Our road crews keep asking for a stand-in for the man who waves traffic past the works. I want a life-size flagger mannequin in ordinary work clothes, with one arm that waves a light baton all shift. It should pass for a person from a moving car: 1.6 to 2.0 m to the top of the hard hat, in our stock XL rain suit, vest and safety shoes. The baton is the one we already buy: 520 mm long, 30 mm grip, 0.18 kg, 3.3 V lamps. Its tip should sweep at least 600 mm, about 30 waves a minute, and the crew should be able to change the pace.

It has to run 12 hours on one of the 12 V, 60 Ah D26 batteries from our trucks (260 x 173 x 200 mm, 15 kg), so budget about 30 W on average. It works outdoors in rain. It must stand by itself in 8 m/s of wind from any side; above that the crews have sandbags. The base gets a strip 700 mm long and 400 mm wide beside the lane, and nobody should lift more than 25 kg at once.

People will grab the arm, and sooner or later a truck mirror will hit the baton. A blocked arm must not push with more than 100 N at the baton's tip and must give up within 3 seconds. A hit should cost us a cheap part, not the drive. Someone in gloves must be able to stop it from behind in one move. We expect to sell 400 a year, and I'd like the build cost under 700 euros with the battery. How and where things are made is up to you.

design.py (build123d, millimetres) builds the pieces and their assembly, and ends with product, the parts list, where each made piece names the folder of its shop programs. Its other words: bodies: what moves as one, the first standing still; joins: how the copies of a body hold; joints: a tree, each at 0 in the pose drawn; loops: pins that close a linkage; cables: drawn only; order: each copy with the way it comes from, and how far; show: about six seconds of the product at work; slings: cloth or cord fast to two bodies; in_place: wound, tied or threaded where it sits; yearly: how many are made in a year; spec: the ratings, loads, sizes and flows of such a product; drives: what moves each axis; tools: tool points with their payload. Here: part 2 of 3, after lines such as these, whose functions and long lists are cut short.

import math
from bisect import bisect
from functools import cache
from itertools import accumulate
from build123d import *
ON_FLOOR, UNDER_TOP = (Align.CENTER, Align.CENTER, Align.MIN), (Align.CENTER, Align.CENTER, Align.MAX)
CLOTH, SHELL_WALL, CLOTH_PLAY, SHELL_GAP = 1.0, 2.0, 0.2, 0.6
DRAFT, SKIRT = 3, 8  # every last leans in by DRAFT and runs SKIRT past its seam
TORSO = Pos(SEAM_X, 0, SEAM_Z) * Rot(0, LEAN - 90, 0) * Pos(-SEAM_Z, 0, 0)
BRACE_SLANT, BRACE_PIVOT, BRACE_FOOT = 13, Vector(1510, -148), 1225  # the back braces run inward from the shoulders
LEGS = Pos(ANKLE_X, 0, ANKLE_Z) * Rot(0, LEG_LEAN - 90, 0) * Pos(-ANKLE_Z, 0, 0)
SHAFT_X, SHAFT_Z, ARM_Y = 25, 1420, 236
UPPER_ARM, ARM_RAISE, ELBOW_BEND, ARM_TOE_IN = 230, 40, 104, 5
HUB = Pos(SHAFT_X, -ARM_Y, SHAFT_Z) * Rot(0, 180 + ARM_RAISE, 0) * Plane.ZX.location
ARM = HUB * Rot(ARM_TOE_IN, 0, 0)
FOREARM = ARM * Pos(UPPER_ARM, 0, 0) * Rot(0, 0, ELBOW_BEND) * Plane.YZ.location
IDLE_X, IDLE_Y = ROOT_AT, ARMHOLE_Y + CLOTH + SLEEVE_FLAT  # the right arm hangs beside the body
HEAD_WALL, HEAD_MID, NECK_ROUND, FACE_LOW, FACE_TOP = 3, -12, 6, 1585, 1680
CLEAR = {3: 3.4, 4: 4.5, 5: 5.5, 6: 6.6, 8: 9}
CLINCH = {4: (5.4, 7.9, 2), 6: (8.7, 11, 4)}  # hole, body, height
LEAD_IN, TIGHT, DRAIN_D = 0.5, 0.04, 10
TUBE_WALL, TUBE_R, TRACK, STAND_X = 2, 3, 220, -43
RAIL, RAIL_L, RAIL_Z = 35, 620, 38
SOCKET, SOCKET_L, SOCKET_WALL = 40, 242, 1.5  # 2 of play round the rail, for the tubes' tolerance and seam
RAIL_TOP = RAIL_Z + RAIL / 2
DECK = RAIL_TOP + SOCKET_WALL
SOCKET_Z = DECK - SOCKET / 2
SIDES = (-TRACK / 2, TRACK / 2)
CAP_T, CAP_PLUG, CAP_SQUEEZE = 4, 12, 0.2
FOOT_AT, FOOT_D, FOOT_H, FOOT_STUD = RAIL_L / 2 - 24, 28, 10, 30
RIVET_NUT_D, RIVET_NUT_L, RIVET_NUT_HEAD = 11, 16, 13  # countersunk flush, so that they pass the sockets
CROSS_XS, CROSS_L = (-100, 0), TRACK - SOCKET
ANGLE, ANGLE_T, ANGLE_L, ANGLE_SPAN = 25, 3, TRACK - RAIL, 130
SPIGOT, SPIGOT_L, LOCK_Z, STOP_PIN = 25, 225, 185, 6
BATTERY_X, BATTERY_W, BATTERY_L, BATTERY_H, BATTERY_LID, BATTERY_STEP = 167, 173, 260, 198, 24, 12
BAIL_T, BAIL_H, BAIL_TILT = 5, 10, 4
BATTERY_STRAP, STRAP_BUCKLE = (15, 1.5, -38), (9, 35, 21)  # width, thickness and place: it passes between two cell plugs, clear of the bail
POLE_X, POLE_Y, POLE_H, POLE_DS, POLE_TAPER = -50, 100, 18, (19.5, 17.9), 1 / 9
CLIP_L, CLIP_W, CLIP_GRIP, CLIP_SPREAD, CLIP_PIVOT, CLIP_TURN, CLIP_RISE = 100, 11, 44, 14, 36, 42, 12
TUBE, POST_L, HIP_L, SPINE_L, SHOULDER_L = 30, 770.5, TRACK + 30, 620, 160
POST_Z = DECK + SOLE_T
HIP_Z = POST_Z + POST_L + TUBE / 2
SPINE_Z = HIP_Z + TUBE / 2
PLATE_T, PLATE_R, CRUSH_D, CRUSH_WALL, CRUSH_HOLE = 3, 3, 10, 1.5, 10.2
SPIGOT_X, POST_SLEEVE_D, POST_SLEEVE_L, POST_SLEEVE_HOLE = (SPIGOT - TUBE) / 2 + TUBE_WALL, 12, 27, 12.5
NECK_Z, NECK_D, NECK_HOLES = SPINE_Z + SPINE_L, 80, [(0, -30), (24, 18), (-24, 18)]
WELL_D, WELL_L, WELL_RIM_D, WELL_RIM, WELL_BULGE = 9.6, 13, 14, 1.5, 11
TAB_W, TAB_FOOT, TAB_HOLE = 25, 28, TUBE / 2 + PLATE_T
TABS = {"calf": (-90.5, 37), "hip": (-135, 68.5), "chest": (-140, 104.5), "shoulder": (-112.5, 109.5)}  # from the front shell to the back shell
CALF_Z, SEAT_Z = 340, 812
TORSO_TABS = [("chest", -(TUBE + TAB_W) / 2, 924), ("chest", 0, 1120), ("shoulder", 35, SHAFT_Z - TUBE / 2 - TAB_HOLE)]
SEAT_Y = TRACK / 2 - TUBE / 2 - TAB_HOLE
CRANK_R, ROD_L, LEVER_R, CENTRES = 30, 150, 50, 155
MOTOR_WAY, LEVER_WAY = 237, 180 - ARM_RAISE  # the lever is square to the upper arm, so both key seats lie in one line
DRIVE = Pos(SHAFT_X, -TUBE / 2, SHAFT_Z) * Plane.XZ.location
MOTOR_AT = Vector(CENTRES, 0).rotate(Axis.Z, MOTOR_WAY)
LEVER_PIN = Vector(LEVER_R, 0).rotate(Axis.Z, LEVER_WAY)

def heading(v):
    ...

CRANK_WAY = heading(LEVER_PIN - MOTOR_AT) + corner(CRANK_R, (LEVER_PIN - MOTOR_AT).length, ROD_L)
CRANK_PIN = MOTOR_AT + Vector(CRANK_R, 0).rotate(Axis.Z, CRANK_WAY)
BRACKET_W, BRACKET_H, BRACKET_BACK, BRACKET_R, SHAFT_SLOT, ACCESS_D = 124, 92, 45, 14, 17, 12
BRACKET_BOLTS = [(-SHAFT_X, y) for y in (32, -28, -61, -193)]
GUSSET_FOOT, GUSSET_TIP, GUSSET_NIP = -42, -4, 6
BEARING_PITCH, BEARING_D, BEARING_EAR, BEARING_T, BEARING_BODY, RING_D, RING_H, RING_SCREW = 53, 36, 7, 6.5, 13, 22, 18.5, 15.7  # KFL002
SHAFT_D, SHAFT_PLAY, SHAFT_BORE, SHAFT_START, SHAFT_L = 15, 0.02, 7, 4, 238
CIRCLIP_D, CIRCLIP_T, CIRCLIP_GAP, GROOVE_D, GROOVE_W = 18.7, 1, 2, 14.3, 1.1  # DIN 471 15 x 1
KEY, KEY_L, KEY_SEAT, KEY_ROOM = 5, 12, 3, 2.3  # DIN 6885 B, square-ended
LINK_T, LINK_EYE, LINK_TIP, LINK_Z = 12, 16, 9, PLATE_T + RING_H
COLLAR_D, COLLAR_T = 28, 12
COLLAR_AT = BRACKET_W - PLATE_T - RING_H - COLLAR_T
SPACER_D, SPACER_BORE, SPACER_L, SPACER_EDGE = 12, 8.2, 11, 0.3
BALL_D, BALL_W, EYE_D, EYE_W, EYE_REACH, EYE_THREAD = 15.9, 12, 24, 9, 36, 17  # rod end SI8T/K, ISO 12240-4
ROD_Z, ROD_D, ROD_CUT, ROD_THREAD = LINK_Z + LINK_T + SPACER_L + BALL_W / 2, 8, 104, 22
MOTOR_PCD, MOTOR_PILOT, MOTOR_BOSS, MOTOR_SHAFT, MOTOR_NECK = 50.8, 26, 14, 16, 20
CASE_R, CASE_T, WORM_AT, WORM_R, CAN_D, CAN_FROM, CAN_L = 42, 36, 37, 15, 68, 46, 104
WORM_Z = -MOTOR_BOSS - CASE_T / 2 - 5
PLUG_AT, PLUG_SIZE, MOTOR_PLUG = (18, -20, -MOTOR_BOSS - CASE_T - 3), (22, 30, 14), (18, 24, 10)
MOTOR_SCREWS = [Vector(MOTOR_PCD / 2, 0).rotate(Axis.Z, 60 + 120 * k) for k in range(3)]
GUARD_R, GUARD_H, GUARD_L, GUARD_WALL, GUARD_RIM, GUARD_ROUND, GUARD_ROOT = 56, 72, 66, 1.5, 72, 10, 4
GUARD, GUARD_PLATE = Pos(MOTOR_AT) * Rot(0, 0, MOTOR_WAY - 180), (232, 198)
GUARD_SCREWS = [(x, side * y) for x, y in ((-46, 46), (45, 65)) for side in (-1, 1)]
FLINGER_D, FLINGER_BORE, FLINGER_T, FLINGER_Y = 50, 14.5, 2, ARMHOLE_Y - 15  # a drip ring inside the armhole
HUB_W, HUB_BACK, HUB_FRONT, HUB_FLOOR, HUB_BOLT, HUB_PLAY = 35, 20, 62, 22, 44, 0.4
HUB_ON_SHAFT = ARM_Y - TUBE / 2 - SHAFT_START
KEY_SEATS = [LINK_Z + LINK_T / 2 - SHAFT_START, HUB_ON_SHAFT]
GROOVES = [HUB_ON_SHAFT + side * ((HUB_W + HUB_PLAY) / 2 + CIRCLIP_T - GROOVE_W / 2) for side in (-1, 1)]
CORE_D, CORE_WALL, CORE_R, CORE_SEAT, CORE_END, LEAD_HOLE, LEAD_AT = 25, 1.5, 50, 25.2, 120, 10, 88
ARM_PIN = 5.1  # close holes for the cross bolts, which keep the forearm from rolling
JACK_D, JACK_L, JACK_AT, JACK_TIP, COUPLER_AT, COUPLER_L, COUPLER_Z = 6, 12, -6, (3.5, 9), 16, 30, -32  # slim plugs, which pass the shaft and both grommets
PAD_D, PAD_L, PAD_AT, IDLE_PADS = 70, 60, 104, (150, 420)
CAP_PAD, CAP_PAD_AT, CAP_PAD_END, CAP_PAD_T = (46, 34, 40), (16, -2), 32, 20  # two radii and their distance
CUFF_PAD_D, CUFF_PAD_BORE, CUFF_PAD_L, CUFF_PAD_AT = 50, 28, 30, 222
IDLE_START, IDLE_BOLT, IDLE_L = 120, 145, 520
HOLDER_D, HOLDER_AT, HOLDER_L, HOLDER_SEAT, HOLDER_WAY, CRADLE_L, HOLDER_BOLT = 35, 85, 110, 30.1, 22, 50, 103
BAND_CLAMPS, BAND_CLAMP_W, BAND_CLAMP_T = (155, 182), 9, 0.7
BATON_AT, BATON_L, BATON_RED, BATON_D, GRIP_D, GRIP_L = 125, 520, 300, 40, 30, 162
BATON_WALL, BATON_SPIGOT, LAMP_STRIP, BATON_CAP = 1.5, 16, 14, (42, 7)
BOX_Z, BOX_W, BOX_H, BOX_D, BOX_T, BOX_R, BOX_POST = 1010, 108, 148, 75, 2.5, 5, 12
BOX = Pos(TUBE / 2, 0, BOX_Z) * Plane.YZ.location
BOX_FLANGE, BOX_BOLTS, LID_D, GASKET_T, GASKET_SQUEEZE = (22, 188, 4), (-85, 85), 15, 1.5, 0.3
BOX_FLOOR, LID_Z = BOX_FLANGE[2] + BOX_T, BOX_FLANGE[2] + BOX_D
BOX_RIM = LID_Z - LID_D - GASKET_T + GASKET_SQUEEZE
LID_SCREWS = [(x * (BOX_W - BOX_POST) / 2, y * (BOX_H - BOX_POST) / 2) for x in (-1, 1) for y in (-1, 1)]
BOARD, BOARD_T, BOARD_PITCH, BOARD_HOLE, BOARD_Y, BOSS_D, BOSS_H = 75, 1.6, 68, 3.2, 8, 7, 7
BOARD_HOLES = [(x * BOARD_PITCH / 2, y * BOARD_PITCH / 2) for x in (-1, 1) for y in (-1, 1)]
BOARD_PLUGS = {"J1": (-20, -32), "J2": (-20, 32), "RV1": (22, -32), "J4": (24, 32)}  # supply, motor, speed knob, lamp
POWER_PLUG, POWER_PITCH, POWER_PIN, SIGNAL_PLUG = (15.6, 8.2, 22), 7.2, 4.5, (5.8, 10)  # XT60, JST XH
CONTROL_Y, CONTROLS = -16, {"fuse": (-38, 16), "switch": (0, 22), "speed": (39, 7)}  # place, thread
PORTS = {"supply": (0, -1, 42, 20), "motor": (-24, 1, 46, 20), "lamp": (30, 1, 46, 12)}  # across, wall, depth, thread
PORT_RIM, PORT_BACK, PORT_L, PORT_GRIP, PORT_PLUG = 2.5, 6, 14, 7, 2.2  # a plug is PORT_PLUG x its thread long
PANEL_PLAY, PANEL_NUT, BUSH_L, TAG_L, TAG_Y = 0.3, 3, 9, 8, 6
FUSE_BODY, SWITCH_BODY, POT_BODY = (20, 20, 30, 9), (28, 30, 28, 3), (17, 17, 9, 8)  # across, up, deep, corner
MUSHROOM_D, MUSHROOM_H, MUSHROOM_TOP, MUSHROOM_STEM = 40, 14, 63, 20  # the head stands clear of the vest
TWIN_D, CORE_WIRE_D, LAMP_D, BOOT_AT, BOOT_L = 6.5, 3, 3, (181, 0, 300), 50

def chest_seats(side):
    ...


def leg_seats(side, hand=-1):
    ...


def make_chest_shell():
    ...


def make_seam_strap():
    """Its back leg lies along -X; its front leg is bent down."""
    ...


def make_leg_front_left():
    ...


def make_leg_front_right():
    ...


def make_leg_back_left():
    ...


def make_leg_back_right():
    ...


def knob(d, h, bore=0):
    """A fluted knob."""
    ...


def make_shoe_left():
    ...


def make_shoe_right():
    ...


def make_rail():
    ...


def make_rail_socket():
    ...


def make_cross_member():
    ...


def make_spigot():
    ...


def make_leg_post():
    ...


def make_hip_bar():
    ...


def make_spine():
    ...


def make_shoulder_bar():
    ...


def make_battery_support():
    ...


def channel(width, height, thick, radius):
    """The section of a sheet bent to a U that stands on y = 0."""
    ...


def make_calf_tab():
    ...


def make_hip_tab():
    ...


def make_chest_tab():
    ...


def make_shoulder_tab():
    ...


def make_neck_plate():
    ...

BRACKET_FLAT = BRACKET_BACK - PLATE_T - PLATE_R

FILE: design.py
def link_outline(big, small, centres):
    """Two circles on the X axis and their tangents."""
    touch = Vector(1, 0).rotate(Axis.Z, math.degrees(math.acos((big - small) / centres)))
    a, b = touch * big, Vector(centres, 0) + touch * small
    with BuildSketch() as sketch:
        with BuildLine():
            ThreePointArc((b.X, -b.Y), (centres + small, 0), b)
            Line(b, a)
            ThreePointArc(a, (-big, 0), (a.X, -a.Y))
            Line((a.X, -a.Y), (b.X, -b.Y))
        make_face()
    return sketch.sketch


def motor_wall():
    """The bracket's long wall, which lies on the spine."""
    top, front, bottom = BRACKET_H / 2, round(MOTOR_AT.X) - GUARD_RIM, BRACKET_BOLTS[-1][1] - BRACKET_R
    with BuildSketch() as sketch:
        Polygon((BRACKET_FLAT, top), (-GUARD_RIM, top), (front, round(MOTOR_AT.Y) + BRACKET_R), (front, bottom), (0, bottom), (BRACKET_FLAT - BRACKET_R, -top), (BRACKET_FLAT, -top), align=None)
        fillet(sketch.vertices().filter_by(lambda v: v.X < 1), BRACKET_R)
        Circle(SHAFT_SLOT / 2, mode=Mode.SUBTRACT)
        holes = [([MOTOR_AT], MOTOR_PILOT + 0.4), ([MOTOR_AT + at for at in MOTOR_SCREWS], CLEAR[6]), (BRACKET_BOLTS, CLINCH[6][0]),
                 ([(0, -BEARING_PITCH / 2), (0, BEARING_PITCH / 2)], CLINCH[6][0]), ([(GUARD * Pos(x, y)).position for x, y in GUARD_SCREWS], CLINCH[4][0])]
        for places, d in holes:
            with Locations(*places):
                Circle(d / 2, mode=Mode.SUBTRACT)
    return sketch.sketch


def bearing_wall():
    """The bracket's short wall: the shaft drops into its slot, and a driver reaches the far bearing through it."""
    top, nose = BRACKET_H / 2, -BEARING_PITCH / 2 - BRACKET_R
    with BuildSketch() as sketch:
        Polygon((BRACKET_FLAT, top), (0, top), (nose, BRACKET_R), (nose, -BRACKET_R), (-BRACKET_R, -top), (BRACKET_FLAT, -top), align=None)
        fillet(sketch.vertices().filter_by(lambda v: v.X < -1), BRACKET_R)
        SlotCenterPoint((0, top), (0, 0), SHAFT_SLOT, mode=Mode.SUBTRACT)
        with GridLocations(BEARING_PITCH, 0, 2, 1):
            Circle(CLEAR[6] / 2, mode=Mode.SUBTRACT)
        with Locations((0, -BEARING_PITCH / 2)):
            Circle(ACCESS_D / 2, mode=Mode.SUBTRACT)
    return sketch.sketch


def make_drive_bracket():
    near, far = motor_wall(), Pos(0, 0, BRACKET_W - PLATE_T) * bearing_wall()
    web = Plane((BRACKET_BACK, 0, BRACKET_W / 2), (0, 0, 1), (0, -1, 0)) * channel(BRACKET_W, PLATE_T + PLATE_R + 1, PLATE_T, PLATE_R)
    with BuildPart() as part:
        extrude(web, BRACKET_H / 2, both=True)
        extrude(near, PLATE_T, dir=(0, 0, 1))
        extrude(far, PLATE_T, dir=(0, 0, 1))
    return part.part


def make_bracket_gusset():
    """Closes the underside of the bracket's U, and leads a push on the arm straight to the two bolts beside it."""
    back, top = BRACKET_BACK - PLATE_T, BRACKET_W - 2 * PLATE_T
    with BuildPart() as part:
        with BuildSketch():
            Polygon((GUSSET_FOOT, 0), (back, 0), (back, top), (GUSSET_TIP, top), align=None)
            chamfer(vertices().group_by(Axis.X)[-1], GUSSET_NIP)
        extrude(amount=PLATE_T)
    return part.part


def keyed_link(bore, centres):
    """A plate arm: a reamed eye with its keyway to the back, and a tapped pin hole."""
    outline = link_outline(LINK_EYE, LINK_TIP, centres)
    with BuildPart() as part:
        extrude(outline, LINK_T)
        with Locations((0, 0, LINK_T), Rot(180, 0, 0)):
            CounterSinkHole(bore / 2, bore / 2 + LEAD_IN, counter_sink_angle=90)
        Box(bore / 2 + KEY_ROOM, KEY, LINK_T, align=(Align.MAX, Align.CENTER, Align.MIN), mode=Mode.SUBTRACT)
        with Locations((centres, 0, LINK_T)):
            Hole(8 / 2)
    return part.part


def make_crank():
    return keyed_link(MOTOR_SHAFT, CRANK_R)


def make_rocker_lever():
    link = keyed_link(SHAFT_D, LEVER_R)
    with BuildPart() as part:
        add(link)
        with Locations(Plane((-LINK_EYE, 0, LINK_T / 2), z_dir=(-1, 0, 0))):
            Hole(4 / 2, LINK_EYE)  # the set screw bears on the key
    return part.part


def ring(outside, bore, length, edge=0):
    with BuildPart() as part:
        with BuildSketch():
            Circle(outside / 2)
            Circle(bore / 2, mode=Mode.SUBTRACT)
        extrude(amount=length)
        if edge:
            chamfer(part.edges().filter_by(GeomType.CIRCLE), edge)
    return part.part


def make_crush_sleeve():
    """Carries a bolt's force across the inside of a frame tube."""
    return ring(CRUSH_D, CRUSH_D - 2 * CRUSH_WALL, TUBE - TUBE_WALL)


def make_post_sleeve():
    return ring(POST_SLEEVE_D, POST_SLEEVE_D - 2 * CRUSH_WALL, POST_SLEEVE_L)


def make_shoulder_shaft():
    """Hollow, so that the lamp lead crosses the joint on its axis; keyed for lever and hub, and grooved for the hub's circlips."""
    tube, groove = ring(SHAFT_D - SHAFT_PLAY, SHAFT_BORE, SHAFT_L, LEAD_IN), ring(CIRCLIP_D, GROOVE_D, GROOVE_W)
    with BuildPart() as part:
        add(tube)
        with BuildSketch(*[Plane((KEY_SEAT - SHAFT_D / 2, 0, z), (0, 0, 1), (-1, 0, 0)) for z in KEY_SEATS]):
            SlotCenterToCenter(KEY_L, KEY)
        extrude(amount=KEY, mode=Mode.SUBTRACT)
        with Locations(*[(0, 0, z - GROOVE_W / 2) for z in GROOVES]):
            add(groove, mode=Mode.SUBTRACT)
    return part.part


def make_shaft_collar():
    blank = ring(COLLAR_D, SHAFT_D, COLLAR_T, LEAD_IN)
    with BuildPart() as part:
        add(blank)
        with Locations(Plane((COLLAR_D / 2, 0, COLLAR_T / 2), z_dir=(1, 0, 0))):
            Hole(5 / 2, COLLAR_D / 2)
    return part.part


def make_pin_spacer():
    return ring(SPACER_D, SPACER_BORE, SPACER_L, SPACER_EDGE)


def make_link_rod():
    with BuildPart() as part:
        Cylinder(ROD_D / 2, ROD_CUT, align=ON_FLOOR)
        chamfer(part.edges().filter_by(GeomType.CIRCLE), 2 * LEAD_IN)
    return part.part


def guard_outline(radius, length):
    with BuildSketch() as sketch:
        SlotCenterPoint((length, 0), (0, 0), 2 * radius)
        split(bisect_by=Plane.YZ.offset(length), keep=Keep.BOTTOM)
    return sketch.sketch


def guard_form(wall):
    """The guard's tool, or with a wall its outside: a drafted hump on a plate."""
    with BuildPart() as part:
        with BuildSketch(Plane.XY.offset(wall)):
            SlotCenterPoint((GUARD_L * 0.6, 0), (0, 0), 2 * (GUARD_R + wall))
        extrude(amount=GUARD_H, taper=DRAFT)
        fillet(part.edges().group_by(Axis.Z)[-1], GUARD_ROUND + wall)
        with Locations((GUARD_L * 0.6, 0, wall)):
            Box(*GUARD_PLATE, SKIRT, align=UNDER_TOP)
        fillet(part.faces().filter_by(Plane.XY).sort_by(Axis.Z)[1].inner_wires()[0].edges(), GUARD_ROOT - wall)
    return part.part


def make_crank_guard():
    outside, inside, trim = guard_form(GUARD_WALL), guard_form(0), guard_outline(GUARD_RIM, GUARD_L)
    with BuildPart() as part:
        add(outside)
        add(inside, mode=Mode.SUBTRACT)
        extrude(trim, 2 * GUARD_H, dir=(0, 0, 1), mode=Mode.INTERSECT)
        with Locations(*GUARD_SCREWS):
            Hole(CLEAR[4] / 2)
    return part.part


def make_shaft_washer():
    return ring(FLINGER_D, FLINGER_BORE, FLINGER_T)


# ---- Arms
def make_arm_hub():
    """Clocked by a soft key, which shears at about 44 N m if the arm is struck; two circlips keep it on the shaft even then."""
    with BuildPart() as part:
        with BuildSketch(Plane.YZ.offset(-HUB_BACK)):
            Rectangle(HUB_W, HUB_W)
        extrude(amount=HUB_BACK + HUB_FRONT)
        with Locations((0, 0, HUB_W / 2)):
            CounterSinkHole(SHAFT_D / 2, SHAFT_D / 2 + LEAD_IN, counter_sink_angle=90)
        with Locations(Plane.YZ.offset(HUB_FRONT)):
            CounterSinkHole(CORE_SEAT / 2, CORE_SEAT / 2 + LEAD_IN, HUB_FRONT - HUB_FLOOR, 90)
        Box(KEY, SHAFT_D / 2 + KEY_ROOM, HUB_W, align=(Align.CENTER, Align.MAX, Align.CENTER), mode=Mode.SUBTRACT)
        with Locations(Plane((0, -HUB_W / 2, 0), z_dir=(0, -1, 0))):
            Hole(4 / 2, HUB_W / 2)  # the set screw bears on the key
        with Locations(Plane((HUB_BOLT, HUB_W / 2, 0), z_dir=(0, 1, 0))):
            Hole(ARM_PIN / 2)
    return part.part


def core_path(first, bend, second):
    """Start, corner and end of a tube that runs along X to the origin and bends toward Y."""
    return [Vector(-first, 0), Vector(0, 0), Vector(second, 0).rotate(Axis.Z, bend)]


ELBOW = ARM * Pos(UPPER_ARM, 0, 0)
IDLE_CORNER = Plane((0, IDLE_Y, SHAFT_Z), (0, 1, 0), (-1, 0, 0)).location
CORES = {"arm_core": (UPPER_ARM - HUB_FLOOR, ELBOW_BEND, CORE_END,  # legs and bend; holes as (place, diameter, walls passed)
                      [(ELBOW.inverse() * HUB * Pos(HUB_BOLT, 0, 0) * Rot(-90, 0, 0), ARM_PIN, 2), (Pos(LEAD_AT - UPPER_ARM, 0, 0) * Rot(180, 0, 0), LEAD_HOLE, 1),
                       (ELBOW.inverse() * FOREARM * Pos(0, 0, HOLDER_BOLT) * Rot(-90, 0, 0), ARM_PIN, 2)]),
         "idle_core": (IDLE_Y - IDLE_START, 90, IDLE_L, [(Pos(IDLE_BOLT - IDLE_Y, 0, 0), CRUSH_HOLE, 2)])}


def bent_tube(first, bend, second, holes):
    with BuildPart() as part:
        with BuildLine() as path:
            FilletPolyline(*core_path(first, bend, second), radius=CORE_R)
        with BuildSketch(Plane.YZ.offset(-first)):
            Circle(CORE_D / 2)
            Circle(CORE_D / 2 - CORE_WALL, mode=Mode.SUBTRACT)
        sweep(path=path.wire())
        for place, d, walls in holes:
            with Locations(place * Pos(0, 0, CORE_D / 2)):
                Hole(d / 2, CORE_D * walls / 2 + 1)
    return part.part


def make_arm_core():
    return bent_tube(*CORES["arm_core"])


def make_idle_core():
    return bent_tube(*CORES["idle_core"])


def make_arm_pad():
    return ring(PAD_D, CORE_D, PAD_L)


def make_shoulder_pad():
    """A foam horseshoe round the hub, which fills the head of the sleeve."""
    outline = link_outline(*CAP_PAD)
    with BuildPart() as part:
        with BuildSketch():
            with Locations(CAP_PAD_AT):
                add(outline, rotation=180)
            split(bisect_by=Plane.YZ.offset(CAP_PAD_END), keep=Keep.BOTTOM)
            with Locations((-HUB_BACK, 0)):
                Rectangle(HUB_BACK + HUB_FRONT, HUB_W - 1, align=(Align.MIN, Align.CENTER), mode=Mode.SUBTRACT)
        extrude(amount=CAP_PAD_T)
    return part.part


def make_cuff_pad():
    return ring(CUFF_PAD_D, CUFF_PAD_BORE, CUFF_PAD_L)


def make_baton_holder():
    """A sleeve on the arm core. Its end is cut open to a cradle, into which two hose clips draw the grip."""
    with BuildPart() as part:
        Cylinder(HOLDER_D / 2, HOLDER_L, align=ON_FLOOR)
        chamfer(part.edges().filter_by(GeomType.CIRCLE), LEAD_IN)
        Hole(HOLDER_WAY / 2)
        with Locations(Rot(180, 0, 0)):
            CounterSinkHole(CORE_SEAT / 2, CORE_SEAT / 2 + LEAD_IN, CORE_END - HOLDER_AT, 90)
        with Locations((0, 0, HOLDER_L)):
            CounterSinkHole(HOLDER_SEAT / 2, HOLDER_SEAT / 2 + LEAD_IN, HOLDER_AT + HOLDER_L - BATON_AT, 90)
            Box(HOLDER_D, HOLDER_D, CRADLE_L, align=(Align.MIN, Align.CENTER, Align.MAX), mode=Mode.SUBTRACT)
        with Locations(Plane((0, 0, HOLDER_BOLT - HOLDER_AT), z_dir=(0, 1, 0))):
            Hole(ARM_PIN / 2)
    return part.part


# ---- Control box: a stock die-cast enclosure, drilled by its supplier. Bolts and lid screws lie outside the seal.
def port_seat(x, wall, z, _):
    """The inside of the wall at a connector; Z points outward."""
    return Plane((x, wall * (BOX_H / 2 - BOX_T), z), (1, 0, 0), (0, wall, 0)).location


def box_rim():
    """The walls' section, with a post in each corner."""
    with BuildSketch() as sketch:
        RectangleRounded(BOX_W, BOX_H, BOX_R)
        Rectangle(BOX_W - 2 * BOX_T, BOX_H - 2 * BOX_POST, mode=Mode.SUBTRACT)
        Rectangle(BOX_W - 2 * BOX_POST, BOX_H - 2 * BOX_T, mode=Mode.SUBTRACT)
        fillet(sketch.face().inner_wires()[0].vertices(), BOX_T)
    return sketch.sketch


def make_control_box():
    rim = Pos(0, 0, BOX_FLOOR) * box_rim()
    with BuildPart() as part:
        with BuildSketch():
            RectangleRounded(*BOX_FLANGE[:2], BOX_R)
        extrude(amount=BOX_FLANGE[2])
        with BuildSketch(Plane.XY.offset(BOX_FLANGE[2])):
            RectangleRounded(BOX_W, BOX_H, BOX_R)
        extrude(amount=BOX_T)
        extrude(rim, BOX_RIM - BOX_FLOOR, dir=(0, 0, 1))
        with Locations(*[(x, y + BOARD_Y, BOX_FLOOR + BOSS_H) for x, y in BOARD_HOLES]):
            Cylinder(BOSS_D / 2, BOSS_H, align=UNDER_TOP)
            Hole(3 / 2, BOSS_H)
        with Locations(*[(0, y) for y in BOX_BOLTS]):
            Hole(CLEAR[6] / 2)
        with Locations(*[(x, y, BOX_RIM) for x, y in LID_SCREWS]):
            Hole(4 / 2, BOX_POST)
        for port in PORTS.values():
            with Locations(port_seat(*port)):
                Hole((port[3] + PANEL_PLAY) / 2, 2 * BOX_T)
    return part.part


def make_lid_gasket():
    rim = box_rim()
    with BuildPart() as part:
        extrude(rim, GASKET_T, dir=(0, 0, 1))
        with Locations(*LID_SCREWS):
            Hole(CLEAR[4] / 2)
    return part.part


def make_control_lid():
    rim = Pos(0, 0, LID_Z) * box_rim()
    with BuildPart() as part:
        extrude(rim, LID_D, dir=(0, 0, -1))
        with BuildSketch(Plane.XY.offset(LID_Z)):
            RectangleRounded(BOX_W, BOX_H, BOX_R)
        extrude(amount=-BOX_T)
        for x, d in CONTROLS.values():
            with Locations((x, CONTROL_Y, LID_Z)):
                Hole((d + PANEL_PLAY) / 2)
        with Locations(*[(x, y, LID_Z) for x, y in LID_SCREWS]):
            Hole(CLEAR[4] / 2)
    return part.part


def make_speed_board():
    with BuildPart() as part:
        Box(BOARD, BOARD, BOARD_T, align=ON_FLOOR)
        with Locations(*BOARD_HOLES):
            Hole(BOARD_HOLE / 2)
        with Locations(BOARD_PLUGS["J1"], BOARD_PLUGS["J2"]), GridLocations(POWER_PITCH, 0, 2, 1):
            Hole(POWER_PIN / 2)
    return part.part


# ---- Bought units
def make_gearmotor():
    """Cast worm case with three bosses, a pilot, a lid and a keyed socket; the motor can hangs below it. The mounting face is z = 0."""
    with BuildPart() as part:
        with Locations((0, 0, -MOTOR_BOSS)):
            Cylinder(CASE_R, CASE_T, align=UNDER_TOP)
        fillet(part.edges().filter_by(GeomType.CIRCLE), 4)
        with Locations((0, 0, -MOTOR_BOSS - CASE_T)):
            Cylinder(CASE_R - 5, 3, align=UNDER_TOP)
        with Locations((0, 0, -MOTOR_BOSS)):
            Cylinder(MOTOR_PILOT / 2, MOTOR_BOSS + 8, align=ON_FLOOR)
        with Locations(*MOTOR_SCREWS):
            Cylinder(7, MOTOR_BOSS, align=UNDER_TOP)
        with BuildSketch(Plane((-WORM_AT, 0, WORM_Z))) as motor:
            end = -CAN_FROM - CAN_L
            Polygon((0, CASE_R), (0, end), (12, end), (12, end + 6), (CAN_D / 2, end + 6), (CAN_D / 2, -CAN_FROM - 8), (CAN_D / 2 + 2, -CAN_FROM - 8),
                    (CAN_D / 2 + 2, -CAN_FROM), (WORM_R - 3, 10 - CAN_FROM), (WORM_R - 3, CASE_R), align=None)
        revolve(motor.sketch, Axis((-WORM_AT, 0, WORM_Z), (0, 1, 0)))
        with Locations(PLUG_AT):
            Box(*PLUG_SIZE, align=UNDER_TOP)
        with Locations((PLUG_AT[0], PLUG_AT[1] - PLUG_SIZE[1] / 2, PLUG_AT[2] - PLUG_SIZE[2] / 2)):
            Box(*MOTOR_PLUG, mode=Mode.SUBTRACT)
        with Locations(*MOTOR_SCREWS):
            Hole(6 / 2, MOTOR_BOSS + 2)
        Hole(MOTOR_NECK / 2 + 0.02, CASE_T)
    return part.part


def make_motor_plug():
    with BuildPart() as part:
        Box(MOTOR_PLUG[0] + TIGHT, *MOTOR_PLUG[1:])
        chamfer(part.edges().filter_by(Axis.Y).group_by(Axis.Z)[0], 2)
    return part.part


def make_motor_shaft():
    with BuildPart() as part:
        with Locations((0, 0, LINK_Z)):
            Cylinder(MOTOR_NECK / 2, LINK_Z + CASE_T, align=UNDER_TOP)
            Cylinder((MOTOR_SHAFT - SHAFT_PLAY) / 2, LINK_T - LEAD_IN, align=ON_FLOOR)
        chamfer(part.edges().sort_by(Axis.Z)[-1], LEAD_IN)
        with Locations((KEY_SEAT - MOTOR_SHAFT / 2, 0, LINK_Z)):
            Box(KEY, KEY, LINK_T, align=(Align.MAX, Align.CENTER, Align.MIN), mode=Mode.SUBTRACT)
        with Locations((0, 0, LINK_Z + LINK_T)):
            Hole(6 / 2, 16)
    return part.part


def make_key():
    with BuildPart() as part:
        with BuildSketch():
            Rectangle(KEY_L, KEY)
        extrude(amount=KEY)
    return part.part


def make_circlip():
    blank = ring(CIRCLIP_D, GROOVE_D, CIRCLIP_T)
    with BuildPart() as part:
        add(blank)
        Box(CIRCLIP_D, CIRCLIP_GAP, CIRCLIP_T, align=(Align.MIN, Align.CENTER, Align.MIN), mode=Mode.SUBTRACT)
    return part.part


def make_flange_bearing():
    ear = link_outline(BEARING_D / 2, BEARING_EAR, BEARING_PITCH / 2)
    with BuildPart() as part:
        with BuildSketch():
            add(ear)
            add(ear, rotation=180)
        extrude(amount=BEARING_T)
        Cylinder(BEARING_D / 2 - 0.5, BEARING_BODY, align=ON_FLOOR)
        Hole(RING_D / 2 + 0.02)
        with GridLocations(BEARING_PITCH, 0, 2, 1):
            Hole(7 / 2)
    return part.part


def make_bearing_ring():
    blank = ring(RING_D, SHAFT_D, RING_H - 1)
    with BuildPart() as part:
        with Locations((0, 0, 1)):
            add(blank)
        with Locations(Plane((RING_D / 2, 0, RING_SCREW), z_dir=(1, 0, 0))):
            Hole(4 / 2, RING_D / 2)
    return part.part


def make_rod_end():
    with BuildPart() as part:
        Cylinder(EYE_D / 2, EYE_W)
        with BuildSketch(Plane.YZ.offset(EYE_D / 2 - 2)):
            Circle(11.5 / 2)
        extrude(amount=EYE_REACH - EYE_D / 2)
        with BuildSketch(Plane.YZ.offset(EYE_REACH)):
            RegularPolygon(14 / 2, 6, major_radius=False)
        extrude(amount=-6)
        Sphere(BALL_D / 2 + 0.02, mode=Mode.SUBTRACT)
        with Locations(Plane.YZ.offset(EYE_REACH)):
            Hole(ROD_D / 2, EYE_THREAD)
    return part.part


def make_rod_ball():
    with BuildPart() as part:
        Sphere(BALL_D / 2)
        Box(EYE_D, EYE_D, BALL_W, mode=Mode.INTERSECT)
        Hole(8 / 2)
    return part.part


def make_baton_handle():
    top, r = BATON_L - BATON_RED, BATON_D / 2
    with BuildPart() as part:
        with BuildSketch(Plane.XZ):
            Polygon((0, 0), (GRIP_D / 2 - 1, 0), (GRIP_D / 2, 1), (GRIP_D / 2, GRIP_L), (r - 2, GRIP_L + 12), (r - 2, top - 40), (r + 1, top - 38), (r + 1, top - 32),
                    (r, top - 31), (r + 0.5, top), (r - BATON_WALL, top), (r - BATON_WALL, top + BATON_SPIGOT), (0, top + BATON_SPIGOT), align=None)
        revolve()
        with Locations(Plane((0, -r + 2, top - 48), z_dir=(0, -1, 0))):
            Cylinder(5, 5)  # mode button
        with Locations((0, 0, top)):
            Box(LAMP_STRIP, BOARD_T, BATON_SPIGOT, align=ON_FLOOR, mode=Mode.SUBTRACT)
        with Locations((JACK_AT, 0, 0)):
            Cylinder(JACK_TIP[0] / 2, JACK_TIP[1] + 1, align=ON_FLOOR, mode=Mode.SUBTRACT)  # socket 3.5 x 1.35
    return part.part


def make_baton_plug():
    with BuildPart() as part:
        Cylinder(JACK_D / 2, JACK_L, align=UNDER_TOP)
        Cylinder((JACK_TIP[0] + TIGHT) / 2, JACK_TIP[1], align=ON_FLOOR)
    return part.part


def make_baton_tube():
    with BuildPart() as part:
        Cylinder(BATON_D / 2, BATON_RED, align=ON_FLOOR)
        with Locations((0, 0, BATON_RED)):
            Cylinder(BATON_CAP[0] / 2, BATON_CAP[1], align=UNDER_TOP)
        fillet(part.edges().sort_by(Axis.Z)[-1], 3)
        Cylinder(BATON_D / 2 - BATON_WALL, BATON_RED - 5, align=ON_FLOOR, mode=Mode.SUBTRACT)
    return part.part


def make_baton_lamps():
    with BuildPart() as part:
        Box(LAMP_STRIP, BOARD_T, BATON_RED - 5, align=ON_FLOOR)
        with Locations(*[Plane.XZ.shift_origin((0, 0, 40 + 45 * k)) for k in range(6)]):
            Cylinder(2.5, 14)
    return part.part


def make_band_clamp():
    """A hose clip, drawn tight round the cradle and the grip."""
    r, touch = HOLDER_D / 2, Vector(0, GRIP_D / 2).rotate(Axis.Z, math.degrees(math.acos(GRIP_D / HOLDER_D)))
    with BuildPart() as part:
        with BuildSketch():
            with BuildLine():
                ThreePointArc((0, -r), (r, 0), (0, r))
                Line((0, r), touch)
                ThreePointArc(touch, (-GRIP_D / 2, 0), (touch.X, -touch.Y))
                Line((touch.X, -touch.Y), (0, -r))
            inside = make_face()
            offset(amount=BAND_CLAMP_T)
            add(inside, mode=Mode.SUBTRACT)
        extrude(amount=BAND_CLAMP_W)
        with Locations((HOLDER_D / 2 + 4.8, 0, BAND_CLAMP_W / 2)):
            Box(9, 16, BAND_CLAMP_W + 2)
        with BuildSketch(Plane((HOLDER_D / 2 + 4.8, 0, BAND_CLAMP_W / 2), z_dir=(0, -1, 0))):
            RegularPolygon(7 / 2, 6, major_radius=False)
        extrude(amount=14)
    return part.part


def pole(d):
    with BuildPart() as part:
        Cone(d / 2, (d - POLE_H * POLE_TAPER) / 2, POLE_H, align=ON_FLOOR)
    return part.part


def make_battery():
    poles, shoulder = [pole(d) for d in POLE_DS], BATTERY_H - BATTERY_STEP
    with BuildPart() as part:
        for inset, low, high in ((3, 0, shoulder), (0, shoulder - BATTERY_LID, shoulder), (6, shoulder, BATTERY_H)):
            with BuildSketch(Plane.XY.offset(low)):
                RectangleRounded(BATTERY_W - 2 * inset, BATTERY_L - 4 * inset, 6)
            extrude(amount=high - low)
        with Locations(*[(0, 0, 35 + 30 * k) for k in range(4)]):
            Box(BATTERY_W - 60, BATTERY_L - 9, 4)  # ribs on the end walls
        with GridLocations(BATTERY_W - 50, 0, 2, 1):
            Box(10, BATTERY_L - 9, shoulder, align=ON_FLOOR)
        pivot = Pos(0, 0, BATTERY_H - BATTERY_STEP / 2) * Rot(BAIL_TILT, 0, 0)
        with BuildSketch(pivot):  # the carrying bail, folded to the right
            RectangleRounded(BATTERY_W, BATTERY_L, 6)
            Rectangle(BATTERY_W - 2 * BAIL_T, BATTERY_L - 4 * BAIL_T, mode=Mode.SUBTRACT)
            split(bisect_by=Plane.XZ.offset(BAIL_T), keep=Keep.BOTTOM)
        extrude(amount=BAIL_H / 2, both=True)
        with Locations(pivot):
            Cylinder(BAIL_T / 2, BATTERY_W - BAIL_T, rotation=(0, 90, 0))
        with Locations((30, 0, BATTERY_H)):
            with GridLocations(0, 38, 1, 6):
                Cylinder(11, 3)  # cell plugs
        for post, y in zip(poles, (-POLE_Y, POLE_Y)):
            with Locations((POLE_X, y, BATTERY_H)):
                Cylinder(14, 2)
                add(post)
    return part.part


def make_battery_strap():
    """A webbing loop over the battery and under its two supports, drawn tight by a cam buckle at the back."""
    half, (width, thick, _) = BATTERY_W / 2, BATTERY_STRAP
    side = [(ANGLE_SPAN / 2, -ANGLE), (half - 3, 0), (half + 0.5, BATTERY_H - BATTERY_STEP), (half - 6, BATTERY_H)]
    loop = side + [(-x, z) for x, z in side[::-1]]
    with BuildPart() as part:
        with BuildSketch():
            with BuildLine():
                Polyline(*loop, loop[0])
            inside = make_face()
            offset(amount=thick)
            add(inside, mode=Mode.SUBTRACT)
        extrude(amount=width / 2, both=True)
        with Locations((half, 120, 0)):
            Box(*STRAP_BUCKLE, align=(Align.MIN, Align.CENTER, Align.CENTER))
    return part.part


CLIP = Pos(0, 0, POLE_H / 2 + 2) * Rot(0, -CLIP_RISE, 0)
CLIP_HANDLES = [CLIP * Pos(CLIP_PIVOT, 0, 0) * Rot(0, 0, side * CLIP_SPREAD) * Pos(CLIP_L - CLIP_PIVOT, 0, 0) for side in (-1, 1)]


def battery_clip(d):
    """A sprung clip whose jaws bite a pole that stands on the origin."""
    post = pole(d)
    with BuildPart() as part:
        with BuildSketch(CLIP):
            Polygon((-7, 6), (12, 7), (CLIP_PIVOT - 10, 0), (CLIP_PIVOT + 8, 0), (CLIP_PIVOT + 8, 5), (12, 12), (-5, 12), align=None)
            mirror(about=Plane.XZ)
        extrude(amount=CLIP_W / 2, both=True)
        with Locations(CLIP * Pos(CLIP_PIVOT, 0, 0)):
            Cylinder(3, CLIP_W + 3)
        with Locations(*CLIP_HANDLES):
            Box(CLIP_L - CLIP_PIVOT, 4, CLIP_W - 1, align=(Align.MAX, Align.CENTER, Align.CENTER))
        add(post, mode=Mode.SUBTRACT)
    return part.part


def make_plus_clip():
    return battery_clip(POLE_DS[0])


def make_minus_clip():
    return battery_clip(POLE_DS[1])


def make_clip_grip():
    with BuildPart() as part:
        with Locations((2, 0, 0)):
            Box(CLIP_GRIP, 8, CLIP_W + 3, align=(Align.MAX, Align.CENTER, Align.CENTER))
        fillet(part.edges().filter_by(Axis.X), 2.5)
        Box(CLIP_GRIP, 4 - TIGHT, CLIP_W - 1, align=(Align.MAX, Align.CENTER, Align.CENTER), mode=Mode.SUBTRACT)
        with Locations(Plane.YZ):
            Hole(CORE_WIRE_D / 2 + 0.2)
    return part.part


def make_lead_boot():
    """The sleeve in which the twin lead parts into its two tails; it holds the red core's fuse."""
    with BuildPart() as part:
        Cone(7.5, 5, BOOT_L, align=ON_FLOOR)
    return part.part


def make_end_cap():
    with BuildPart() as part:
        with BuildSketch():
            RectangleRounded(RAIL, RAIL, TUBE_R)
        extrude(amount=CAP_T)
        fillet(part.edges().group_by(Axis.Z)[-1], 1.5)
        with BuildSketch():
            RectangleRounded(RAIL - 2 * TUBE_WALL, RAIL - 2 * TUBE_WALL, TUBE_R - TUBE_WALL)
            Rectangle(RAIL - 4 * TUBE_WALL, RAIL - 4 * TUBE_WALL, mode=Mode.SUBTRACT)
        extrude(amount=-CAP_PLUG)
    return part.part


def make_core_cap():
    with BuildPart() as part:
        Cylinder(CORE_D / 2, CAP_T, align=ON_FLOOR)
        Cylinder(CORE_D / 2 - CORE_WALL + CAP_SQUEEZE, CAP_PLUG, align=UNDER_TOP)
    return part.part


def make_foot():
    with BuildPart() as part:
        Cone(FOOT_D / 2, FOOT_D / 2 - 3, FOOT_H, align=ON_FLOOR)
        with BuildSketch(Plane.XY.offset(FOOT_H)):
            RegularPolygon(13 / 2, 6, major_radius=False)
        extrude(amount=RAIL_TOP - RAIL - FOOT_H)
        Cylinder(8 / 2, FOOT_H + FOOT_STUD, align=ON_FLOOR)
    return part.part


def make_rivet_nut():
    with BuildPart() as part:
        Cylinder(RIVET_NUT_D / 2, RIVET_NUT_L, align=UNDER_TOP)
        Cone(RIVET_NUT_D / 2, RIVET_NUT_HEAD / 2, (RIVET_NUT_HEAD - RIVET_NUT_D) / 2, align=UNDER_TOP)
        Hole(8 / 2)
    return part.part


def flanged_nut(thread, body, length, rim_d, rim_t):
    """A clinch nut or grommet: its rim stands on z = 0 and its body goes down into the hole."""
    with BuildPart() as part:
        Cylinder(rim_d / 2, rim_t, align=ON_FLOOR)
        Cylinder(body / 2, length, align=UNDER_TOP)
        Hole(thread / 2)
    return part.part


def make_well_nut():
    """Tightened: the rubber bulges behind the wall."""
    r, bulge = WELL_D / 2, WELL_BULGE / 2
    with BuildPart() as part:
        with BuildSketch(Plane.XZ):
            Polygon((0, -WELL_L), (r, -WELL_L), (r, -HEAD_WALL - 7), (bulge, -HEAD_WALL - 3), (bulge, -HEAD_WALL - 1), (r, -HEAD_WALL), (r, 0),
                    (WELL_RIM_D / 2, 0), (WELL_RIM_D / 2, WELL_RIM), (0, WELL_RIM), align=None)
        revolve()
        Hole(5 / 2)
    return part.part


def clinch_nut(thread):
    hole, body, height = CLINCH[thread]
    return flanged_nut(thread, hole, 0.9, body, height)


def hex_nut(thread, flats, height):
    with BuildPart() as part:
        with BuildSketch():
            RegularPolygon(flats / 2, 6, major_radius=False)
        extrude(amount=height)
        Hole(thread / 2)
    return part.part


def hex_bolt(length):
    """ISO 4017 M8."""
    with BuildPart() as part:
        with BuildSketch():
            RegularPolygon(13 / 2, 6, major_radius=False)
        extrude(amount=5.3)
        Cylinder(8 / 2, length, align=UNDER_TOP)
    return part.part


def screw(thread, length, head_d=0, head_h=0):
    """A socket screw; without a head, a set screw."""
    with BuildPart() as part:
        Cylinder(thread / 2, length, align=UNDER_TOP)
        if head_d:
            Cylinder(head_d / 2, head_h, align=ON_FLOOR)
            fillet(part.edges().sort_by(Axis.Z)[-1], 0.5 if head_h >= thread else head_h / 2)
        with BuildSketch(Plane.XY.offset(head_h)):
            RegularPolygon(thread / 3, 6)
        extrude(amount=-thread / 3, mode=Mode.SUBTRACT)
    return part.part


def panel_socket(thread):
    """A sealed socket that goes in from inside: its flange lies behind z = 0 and its thread passes the wall."""
    with BuildPart() as part:
        Cylinder(thread / 2 + PORT_RIM, PORT_RIM, align=UNDER_TOP)
        Cylinder(thread / 2 - PORT_RIM, PORT_BACK, align=UNDER_TOP)
        Cylinder(thread / 2, PORT_L, align=ON_FLOOR)
    return part.part


def lead_plug(thread):
    """Its coupling ring screws onto the socket, whose face is z = 0."""
    r, long = thread / 2 + PORT_RIM, PORT_PLUG * thread - PORT_GRIP
    with BuildPart() as part:
        with BuildSketch(Plane.XZ):
            Polygon((0, 0), (thread / 2, 0), (thread / 2, -PORT_GRIP), (r, -PORT_GRIP), (r, PORT_GRIP), (thread / 2, PORT_GRIP),
                    (thread / 2, long / 2), (thread / 3, long), (0, long), align=None)
        revolve()
    return part.part

def panel_unit(thread, body, tags):
    """A panel part: its body lies behind z = 0, its bush passes the panel, and its tags point backward."""
    with BuildPart() as part:
        with BuildSketch():
            RectangleRounded(body[0], body[1], body[3])
        extrude(amount=-body[2])
        Cylinder(thread / 2, BUSH_L, align=ON_FLOOR)
        with Locations(*[(0, y, -body[2]) for y in tags]):
            Box(6.3, 0.8, TAG_L, align=UNDER_TOP)
    return part.part


def make_switch():
    unit = panel_unit(CONTROLS["switch"][1], SWITCH_BODY, (-TAG_Y, TAG_Y))
    with BuildPart() as part:
        add(unit)
        Cylinder(MUSHROOM_STEM / 2, MUSHROOM_TOP - MUSHROOM_H / 2, align=ON_FLOOR)
    return part.part


def make_stop_button():
    """The switch's mushroom head, screwed onto its stem."""
    with BuildPart() as part:
        Cylinder(MUSHROOM_D / 2, MUSHROOM_H, align=ON_FLOOR)
        fillet(part.edges().sort_by(Axis.Z)[-1], MUSHROOM_H / 2)
        Cylinder(MUSHROOM_STEM / 2, MUSHROOM_H / 2, align=ON_FLOOR, mode=Mode.SUBTRACT)
    return part.part


def make_fuse_holder():
    unit = panel_unit(CONTROLS["fuse"][1], FUSE_BODY, (-TAG_Y, TAG_Y))
    with BuildPart() as part:
        add(unit)
        Cylinder(7, 2 * BUSH_L, align=ON_FLOOR)
    return part.part


def make_potentiometer():
    unit = panel_unit(CONTROLS["speed"][1], POT_BODY, (-4, 0, 4))
    with BuildPart() as part:
        add(unit)
        Cylinder(6 / 2, 2 * BUSH_L, align=ON_FLOOR)
    return part.part


# ---- Places
TO_BACK, TO_FRONT, TO_LEFT, TO_RIGHT, DOWN = Rot(0, 90, 0), Rot(0, -90, 0), Rot(90, 0, 0), Rot(-90, 0, 0), Rot(180, 0, 0)
MOTOR = DRIVE * Pos(MOTOR_AT)
CRANK, LEVER = MOTOR * Rot(0, 0, CRANK_WAY), DRIVE * Rot(0, 0, LEVER_WAY)
GUSSET = DRIVE * Pos(0, PLATE_T - BRACKET_H / 2, PLATE_T) * TO_LEFT
PINS = [DRIVE * Pos(CRANK_PIN), DRIVE * Pos(LEVER_PIN)]
ROD_ENDS = [pin * Pos(0, 0, ROD_Z) * Rot(0, 0, heading(LEVER_PIN - CRANK_PIN) + turn) for pin, turn in zip(PINS, (0, 180))]
BEARINGS = [DRIVE * Pos(0, 0, PLATE_T) * Rot(0, 0, 90), DRIVE * Pos(0, 0, BRACKET_W - PLATE_T) * DOWN]
RINGS = [bearing * Rot(0, 0, turn) for bearing, turn in zip(BEARINGS, (90, -90))]
IDLE_PIN = Pos(TUBE / 2, IDLE_BOLT, SHAFT_Z) * TO_BACK
SLEEVED_BOLTS = [*(DRIVE * Pos(x, y) for x, y in BRACKET_BOLTS), *(BOX * Pos(0, y) for y in BOX_BOLTS), IDLE_PIN]
EARS = [Pos(x * BEARING_PITCH / 2, 0, 0) for x in (-1, 1)]
SHAFT_COLLAR = DRIVE * Pos(0, 0, COLLAR_AT) * Rot(0, 0, 90)
ARM_BOLTS = [(HUB * Pos(HUB_BOLT, 0, 0) * TO_RIGHT, HUB_W), (FOREARM * Pos(0, 0, HOLDER_BOLT) * TO_RIGHT, HOLDER_D)]
FEET = [Pos(STAND_X + end * FOOT_AT, y, 0) for y in SIDES for end in (-1, 1)]
POST_BOLTS = [Pos(2 * TUBE_WALL - TUBE / 2, y, LOCK_Z) * TO_BACK for y in SIDES]
TORSO_TAB_AT = [Pos(sum(TABS[tab]) / 2, y, z) * turn * Pos(0, 0, -TAB_HOLE) for (tab, y, z), turn in zip(TORSO_TABS, (Rot(), TO_LEFT, DOWN))]
BATTERY = Pos(BATTERY_X, 0, RAIL_TOP)
CLIPS = [BATTERY * Pos(POLE_X, side * POLE_Y, BATTERY_H) * Rot(0, 0, -side * CLIP_TURN) for side in (-1, 1)]
SHELL_SEATS = [seat * Pos(0, 0, SHELL_WALL) for side in (1, -1) for seat in (*leg_seats(side, -1), *leg_seats(side, 1), *chest_seats(side))]
BACK_BRACES = [TORSO * pivot * Rot(0, 0, hand * BRACE_SLANT) * pivot.inverse() for hand in (-1, 1) for pivot in [Pos(BRACE_PIVOT.X, -hand * BRACE_PIVOT.Y)]]
BOARD_AT = BOX * Pos(0, BOARD_Y, BOX_FLOOR + BOSS_H)
PLUGS = {name: BOARD_AT * Pos(x, y, BOARD_T) for name, (x, y) in BOARD_PLUGS.items()}
PANEL = {name: BOX * Pos(x, CONTROL_Y, LID_Z - BOX_T) for name, (x, _) in CONTROLS.items()}
PORT_AT = {name: BOX * port_seat(*place) for name, place in PORTS.items()}

if __name__ == "__main__":
    rail, rail_socket, cross_member, spigot, battery_support, leg_post = make_rail(), make_rail_socket(), make_cross_member(), make_spigot(), make_battery_support(), make_leg_post()
    calf_tab, hip_tab, chest_tab, crush_sleeve, pin_spacer, arm_pad = make_calf_tab(), make_hip_tab(), make_chest_tab(), make_crush_sleeve(), make_pin_spacer(), make_arm_pad()
    end_cap, foot, key, band_clamp, clip_grip = make_end_cap(), make_foot(), make_key(), make_band_clamp(), make_clip_grip()
    flange_bearing, bearing_ring, rod_end, rod_ball = make_flange_bearing(), make_bearing_ring(), make_rod_end(), make_rod_ball()
    rivet_nut, well_nut, post_sleeve, seam_strap, circlip = make_rivet_nut(), make_well_nut(), make_post_sleeve(), make_seam_strap(), make_circlip()
    power_plug, speed_plug, lamp_plug = Box(*POWER_PLUG, align=ON_FLOOR), Box(10, *SIGNAL_PLUG, align=ON_FLOOR), Box(7.5, *SIGNAL_PLUG, align=ON_FLOOR)
    assembly = Compound(children=[
        *[Pos(STAND_X - SOCKET_L / 2, y, SOCKET_Z) * TO_BACK * rail_socket for y in SIDES],  # Rail socket
        *[Pos(x, -CROSS_L / 2, SOCKET_Z) * TO_RIGHT * cross_member for x in CROSS_XS],  # Cross member
        *[Pos(SPIGOT_X, y, DECK) * spigot for y in SIDES],  # Spigot
        *[Pos(STAND_X, y, DECK - SOCKET) * DOWN * hex_nut(8, 14, 6.5) for y in SIDES],  # Weld nut
        *[Pos(STAND_X, y, RAIL_TOP - RAIL - 10) * DOWN * screw(8, 10) for y in SIDES],  # Rail screw
        *[Pos(STAND_X - RAIL_L / 2, y, RAIL_Z) * TO_BACK * rail for y in SIDES],  # Rail
        *[BATTERY * Rot(0, 0, turn) * Pos(-ANGLE_SPAN / 2, -ANGLE_L / 2, 0) * TO_RIGHT * battery_support for turn in (0, 180)],  # Battery support
        *[Pos(STAND_X + end * RAIL_L / 2, y, RAIL_Z) * Rot(0, 90 * end, 0) * end_cap for end in (-1, 1) for y in SIDES],  # End cap
        *[at * Pos(0, 0, RAIL_TOP - RAIL) * DOWN * rivet_nut for at in FEET],  # Rivet nut
        *[at * foot for at in FEET],  # Foot
        Pos(0, SIDES[0], DECK) * make_shoe_left(),  # Shoe left-1
        Pos(0, SIDES[1], DECK) * make_shoe_right(),  # Shoe right-1

        *[Pos(0, y, POST_Z) * leg_post for y in SIDES],  # Leg post
        Pos(0, -HIP_L / 2, HIP_Z) * TO_RIGHT * make_hip_bar(),  # Hip bar-1
        Pos(0, 0, SPINE_Z) * make_spine(),  # Spine-1
        Pos(0, TUBE / 2, SHAFT_Z) * TO_RIGHT * make_shoulder_bar(),  # Shoulder bar-1
        Pos(0, 0, NECK_Z) * make_neck_plate(),  # Neck plate-1
        *[Pos(sum(TABS["calf"]) / 2, hand * (TRACK / 2 + TAB_HOLE), CALF_Z) * Rot(90 * hand, 0, 0) * calf_tab for hand in (-1, 1)],  # Calf tab
        *[Pos(sum(TABS["hip"]) / 2, hand * (SEAT_Y + TAB_HOLE), SEAT_Z) * Rot(90 * hand, 0, 0) * hip_tab for hand in (-1, 1)],  # Hip tab
        *[at * chest_tab for at in TORSO_TAB_AT[:2]],  # Chest tab
        TORSO_TAB_AT[2] * make_shoulder_tab(),  # Shoulder tab-1
        *[Pos(0, y - TUBE / 2, DECK + SPIGOT_L + STOP_PIN / 2) * TO_RIGHT * ring(STOP_PIN, 3.6, TUBE) for y in SIDES],  # Post pin
        *[at * post_sleeve for at in POST_BOLTS],  # Post sleeve
        *[at * Pos(0, 0, POST_SLEEVE_L) * hex_bolt(45) for at in POST_BOLTS],  # Post bolt
        *[Pos(-TUBE / 2, y, LOCK_Z) * TO_FRONT * hex_nut(8, 13, 9.2) for y in SIDES],  # Post nut

        DRIVE * make_drive_bracket(),  # Drive bracket-1
        GUSSET * make_bracket_gusset(),  # Bracket gusset-1
        DRIVE * DOWN * flanged_nut(SHAFT_BORE, SHAFT_SLOT + 2 * CAP_SQUEEZE, PLATE_T, SHAFT_SLOT + 2, 1.5),  # Lead grommet-1
        *[DRIVE * Pos(x, y, PLATE_T) * clinch_nut(6) for x, y in BRACKET_BOLTS],  # Bracket nut
        *[DRIVE * Pos(x, y, -TUBE) * DOWN * screw(6, 40, 10.5, 3.3) for x, y in BRACKET_BOLTS],  # Bracket bolt
        *[at * Pos(0, 0, -TUBE) * crush_sleeve for at in SLEEVED_BOLTS],  # Crush sleeve
        MOTOR * make_gearmotor(),  # Gearmotor-1
        CRANK * make_motor_shaft(),  # Motor shaft-1
        MOTOR * Pos(PLUG_AT) * Pos(0, -PLUG_SIZE[1] / 2, -PLUG_SIZE[2] / 2) * make_motor_plug(),  # Motor plug-1
        *[MOTOR * Pos(at) * Pos(0, 0, PLATE_T) * screw(6, 16, 10, 6) for at in MOTOR_SCREWS],  # Motor screw
        *[at * Pos(KEY_SEAT - d / 2, 0, LINK_Z + LINK_T / 2) * TO_FRONT * key for at, d in ((CRANK, MOTOR_SHAFT), (LEVER, SHAFT_D))],  # Key
        CRANK * Pos(0, 0, LINK_Z) * make_crank(),  # Crank-1
        CRANK * Pos(0, 0, LINK_Z + LINK_T) * ring(22, CLEAR[6], 2),  # Crank washer-1
        CRANK * Pos(0, 0, LINK_Z + LINK_T + 2) * screw(6, 16, 10.5, 3.3),  # Crank screw-1
        *[pin * Pos(0, 0, LINK_Z + LINK_T) * pin_spacer for pin in PINS],  # Pin spacer
        *[at * rod_end for at in ROD_ENDS],  # Rod end
        *[at * rod_ball for at in ROD_ENDS],  # Rod ball
        *[at * Pos(0, 0, BALL_W / 2) * screw(8, 35, 13, 8) for at in ROD_ENDS],  # Pin screw
        *[at * Pos(EYE_REACH, 0, 0) * TO_BACK * Rot(0, 0, 30) * hex_nut(8, 13, 4) for at in ROD_ENDS],  # Rod nut
        ROD_ENDS[0] * Pos((ROD_L - ROD_CUT) / 2, 0, 0) * TO_BACK * make_link_rod(),  # Link rod-1
        LEVER * Pos(0, 0, LINK_Z) * make_rocker_lever(),  # Rocker lever-1
        LEVER * Pos(KEY_SEAT - KEY - SHAFT_D / 2 - 8, 0, LINK_Z + LINK_T / 2) * TO_FRONT * screw(4, 8),  # Lever screw-1
        LEVER * Pos(0, 0, SHAFT_START) * make_shoulder_shaft(),  # Shoulder shaft-1
        SHAFT_COLLAR * make_shaft_collar(),  # Shaft collar-1
        SHAFT_COLLAR * Pos((SHAFT_D - SHAFT_PLAY) / 2 + 6, 0, COLLAR_T / 2) * TO_BACK * screw(5, 6),  # Collar screw-1
        *[at * flange_bearing for at in BEARINGS],  # Flange bearing
        *[at * bearing_ring for at in RINGS],  # Bearing ring
        *[at * Pos((SHAFT_D - SHAFT_PLAY) / 2 + 4, 0, RING_SCREW) * TO_BACK * screw(4, 4) for at in RINGS],  # Ring screw
        *[BEARINGS[0] * ear * Pos(0, 0, BEARING_T) * screw(6, 16, 10, 6) for ear in EARS],  # Inner bearing screw
        *[BEARINGS[0] * ear * Pos(0, 0, -PLATE_T) * DOWN * clinch_nut(6) for ear in EARS],  # Inner bearing nut
        *[BEARINGS[1] * ear * Pos(0, 0, -PLATE_T) * DOWN * screw(6, 20, 10, 6) for ear in EARS],  # Outer bearing screw
        *[BEARINGS[1] * ear * Pos(0, 0, BEARING_T) * hex_nut(6, 10, 7) for ear in EARS],  # Outer bearing nut
        DRIVE * GUARD * Pos(0, 0, PLATE_T) * make_crank_guard(),  # Crank guard-1
        *[DRIVE * GUARD * Pos(x, y, PLATE_T + GUARD_WALL) * screw(4, 8, 7.6, 2.2) for x, y in GUARD_SCREWS],  # Guard screw
        *[DRIVE * GUARD * Pos(x, y, 0) * DOWN * clinch_nut(4) for x, y in GUARD_SCREWS],  # Guard nut
        Pos(SHAFT_X, -FLINGER_Y, SHAFT_Z) * TO_LEFT * make_shaft_washer(),  # Shaft washer-1

        HUB * make_arm_hub(),  # Arm hub-1
        LEVER * Pos(KEY_SEAT - SHAFT_D / 2, 0, SHAFT_START + HUB_ON_SHAFT) * TO_FRONT * key,  # Shear key-1
        HUB * Pos(0, KEY_SEAT - KEY - SHAFT_D / 2 - 8, 0) * TO_LEFT * screw(4, 8),  # Hub screw-1
        *[LEVER * Pos(0, 0, SHAFT_START + z - CIRCLIP_T / 2) * circlip for z in GROOVES],  # Circlip
        HUB * Pos(0, 0, -CAP_PAD_T / 2) * make_shoulder_pad(),  # Shoulder pad-1
        ELBOW * make_arm_core(),  # Arm core-1
        ARM * Pos(LEAD_AT, 0, -CORE_D / 2) * DOWN * flanged_nut(LEAD_HOLE - 2.5, LEAD_HOLE + 2 * CAP_SQUEEZE, 2 * CORE_WALL, LEAD_HOLE + 3, 1),  # Arm grommet-1
        ARM * Pos(COUPLER_AT, 0, COUPLER_Z) * TO_BACK * Cylinder(JACK_D / 2, COUPLER_L, align=ON_FLOOR),  # Arm connector-1
        IDLE_CORNER * make_idle_core(),  # Idle core-1
        Pos(0, IDLE_Y, SHAFT_Z - IDLE_L) * DOWN * make_core_cap(),  # Core cap-1
        IDLE_PIN * screw(6, 40, 10.5, 3.3),  # Idle bolt-1
        IDLE_PIN * Pos(0, 0, -TUBE) * DOWN * hex_nut(6, 10, 7),  # Idle nut-1
        *[at * Pos(0, 0, grip / 2) * screw(5, 45, 8.5, 5) for at, grip in ARM_BOLTS],  # Arm bolt
        *[at * Pos(0, 0, -grip / 2) * DOWN * hex_nut(5, 8, 6.2) for at, grip in ARM_BOLTS],  # Arm nut
        ARM * Pos(PAD_AT, 0, 0) * TO_BACK * arm_pad,  # Arm pad-1
        *[Pos(0, IDLE_Y, SHAFT_Z - at) * DOWN * arm_pad for at in IDLE_PADS],  # Arm pad
        FOREARM * Pos(0, 0, HOLDER_AT) * make_baton_holder(),  # Baton holder-1
        *[FOREARM * Pos(0, 0, at) * Rot(0, 0, 180) * band_clamp for at in BAND_CLAMPS],  # Band clamp
        FOREARM * Pos(0, 0, CUFF_PAD_AT) * make_cuff_pad(),  # Cuff pad-1
        FOREARM * Pos(0, 0, BATON_AT) * make_baton_handle(),  # Baton handle-1
        FOREARM * Pos(JACK_AT, 0, BATON_AT) * make_baton_plug(),  # Baton plug-1
        FOREARM * Pos(0, 0, BATON_AT + BATON_L - BATON_RED) * make_baton_lamps(),  # Baton lamps-1
        FOREARM * Pos(0, 0, BATON_AT + BATON_L - BATON_RED) * make_baton_tube(),  # Baton tube-1

        BOX * make_control_box(),  # Control box-1
        BOX * make_control_lid(),  # Control lid-1
        BOX * Pos(0, 0, BOX_RIM) * make_lid_gasket(),  # Lid gasket-1
        *[BOX * Pos(0, y, -TUBE) * DOWN * screw(6, 45, 10.5, 3.3) for y in BOX_BOLTS],  # Box bolt
        *[BOX * Pos(0, y, BOX_FLANGE[2]) * hex_nut(6, 10, 7) for y in BOX_BOLTS],  # Box nut
        *[BOX * Pos(x, y, LID_Z) * screw(4, 25, 8, 3.1) for x, y in LID_SCREWS],  # Lid screw
        BOARD_AT * make_speed_board(),  # Speed board-1
        *[BOARD_AT * Pos(x, y, BOARD_T) * screw(3, 6, 5.6, 2.4) for x, y in BOARD_HOLES],  # Board screw
        PLUGS["J1"] * power_plug,  # Supply connector-1
        PLUGS["J2"] * power_plug,  # Motor connector-1
        PLUGS["RV1"] * speed_plug,  # Speed connector-1
        PLUGS["J4"] * lamp_plug,  # Lamp connector-1
        PANEL["fuse"] * make_fuse_holder(),  # Fuse holder-1
        PANEL["switch"] * make_switch(),  # Switch-1
        PANEL["switch"] * Pos(0, 0, MUSHROOM_TOP - MUSHROOM_H) * make_stop_button(),  # Stop button-1
        PANEL["speed"] * make_potentiometer(),  # Potentiometer-1
        PANEL["fuse"] * Pos(0, 0, BOX_T) * hex_nut(16, 19, PANEL_NUT),  # Holder nut-1
        PANEL["switch"] * Pos(0, 0, BOX_T) * hex_nut(22, 26, PANEL_NUT),  # Switch nut-1
        PANEL["speed"] * Pos(0, 0, BOX_T) * hex_nut(7, 10, PANEL_NUT),  # Spindle nut-1
        PANEL["speed"] * Pos(0, 0, BUSH_L + 1) * knob(20, BUSH_L + 2, 6),  # Speed knob-1
        PORT_AT["supply"] * panel_socket(20),  # Supply inlet-1
        PORT_AT["motor"] * panel_socket(20),  # Motor outlet-1
        PORT_AT["lamp"] * panel_socket(12),  # Lamp outlet-1
        *[PORT_AT[name] * Pos(0, 0, BOX_T) * hex_nut(20, 24, PANEL_NUT) for name in ("supply", "motor")],  # Large port nut
        PORT_AT["lamp"] * Pos(0, 0, BOX_T) * hex_nut(12, 15, PANEL_NUT),  # Small port nut-1
        PORT_AT["supply"] * Pos(0, 0, PORT_L) * lead_plug(20),  # Supply lead plug-1
        PORT_AT["motor"] * Pos(0, 0, PORT_L) * lead_plug(20),  # Motor lead plug-1
        PORT_AT["lamp"] * Pos(0, 0, PORT_L) * lead_plug(12),  # Lamp lead plug-1
        BATTERY * make_battery(),  # Battery-1
        BATTERY * Pos(0, BATTERY_STRAP[2], 0) * TO_LEFT * make_battery_strap(),  # Battery strap-1
        CLIPS[0] * make_plus_clip(),  # Plus clip-1
        CLIPS[1] * make_minus_clip(),  # Minus clip-1
        *[CLIPS[0] * handle * clip_grip for handle in CLIP_HANDLES],  # Plus grip
        *[CLIPS[1] * handle * clip_grip for handle in CLIP_HANDLES],  # Minus grip
        Pos(BOOT_AT) * make_lead_boot(),  # Lead splitter-1

        LEGS * make_leg_front_left(),  # Leg front left-1
        LEGS * make_leg_front_right(),  # Leg front right-1
        LEGS * make_leg_back_left(),  # Leg back left-1
        LEGS * make_leg_back_right(),  # Leg back right-1
        TORSO * make_chest_shell(),  # Chest shell-1
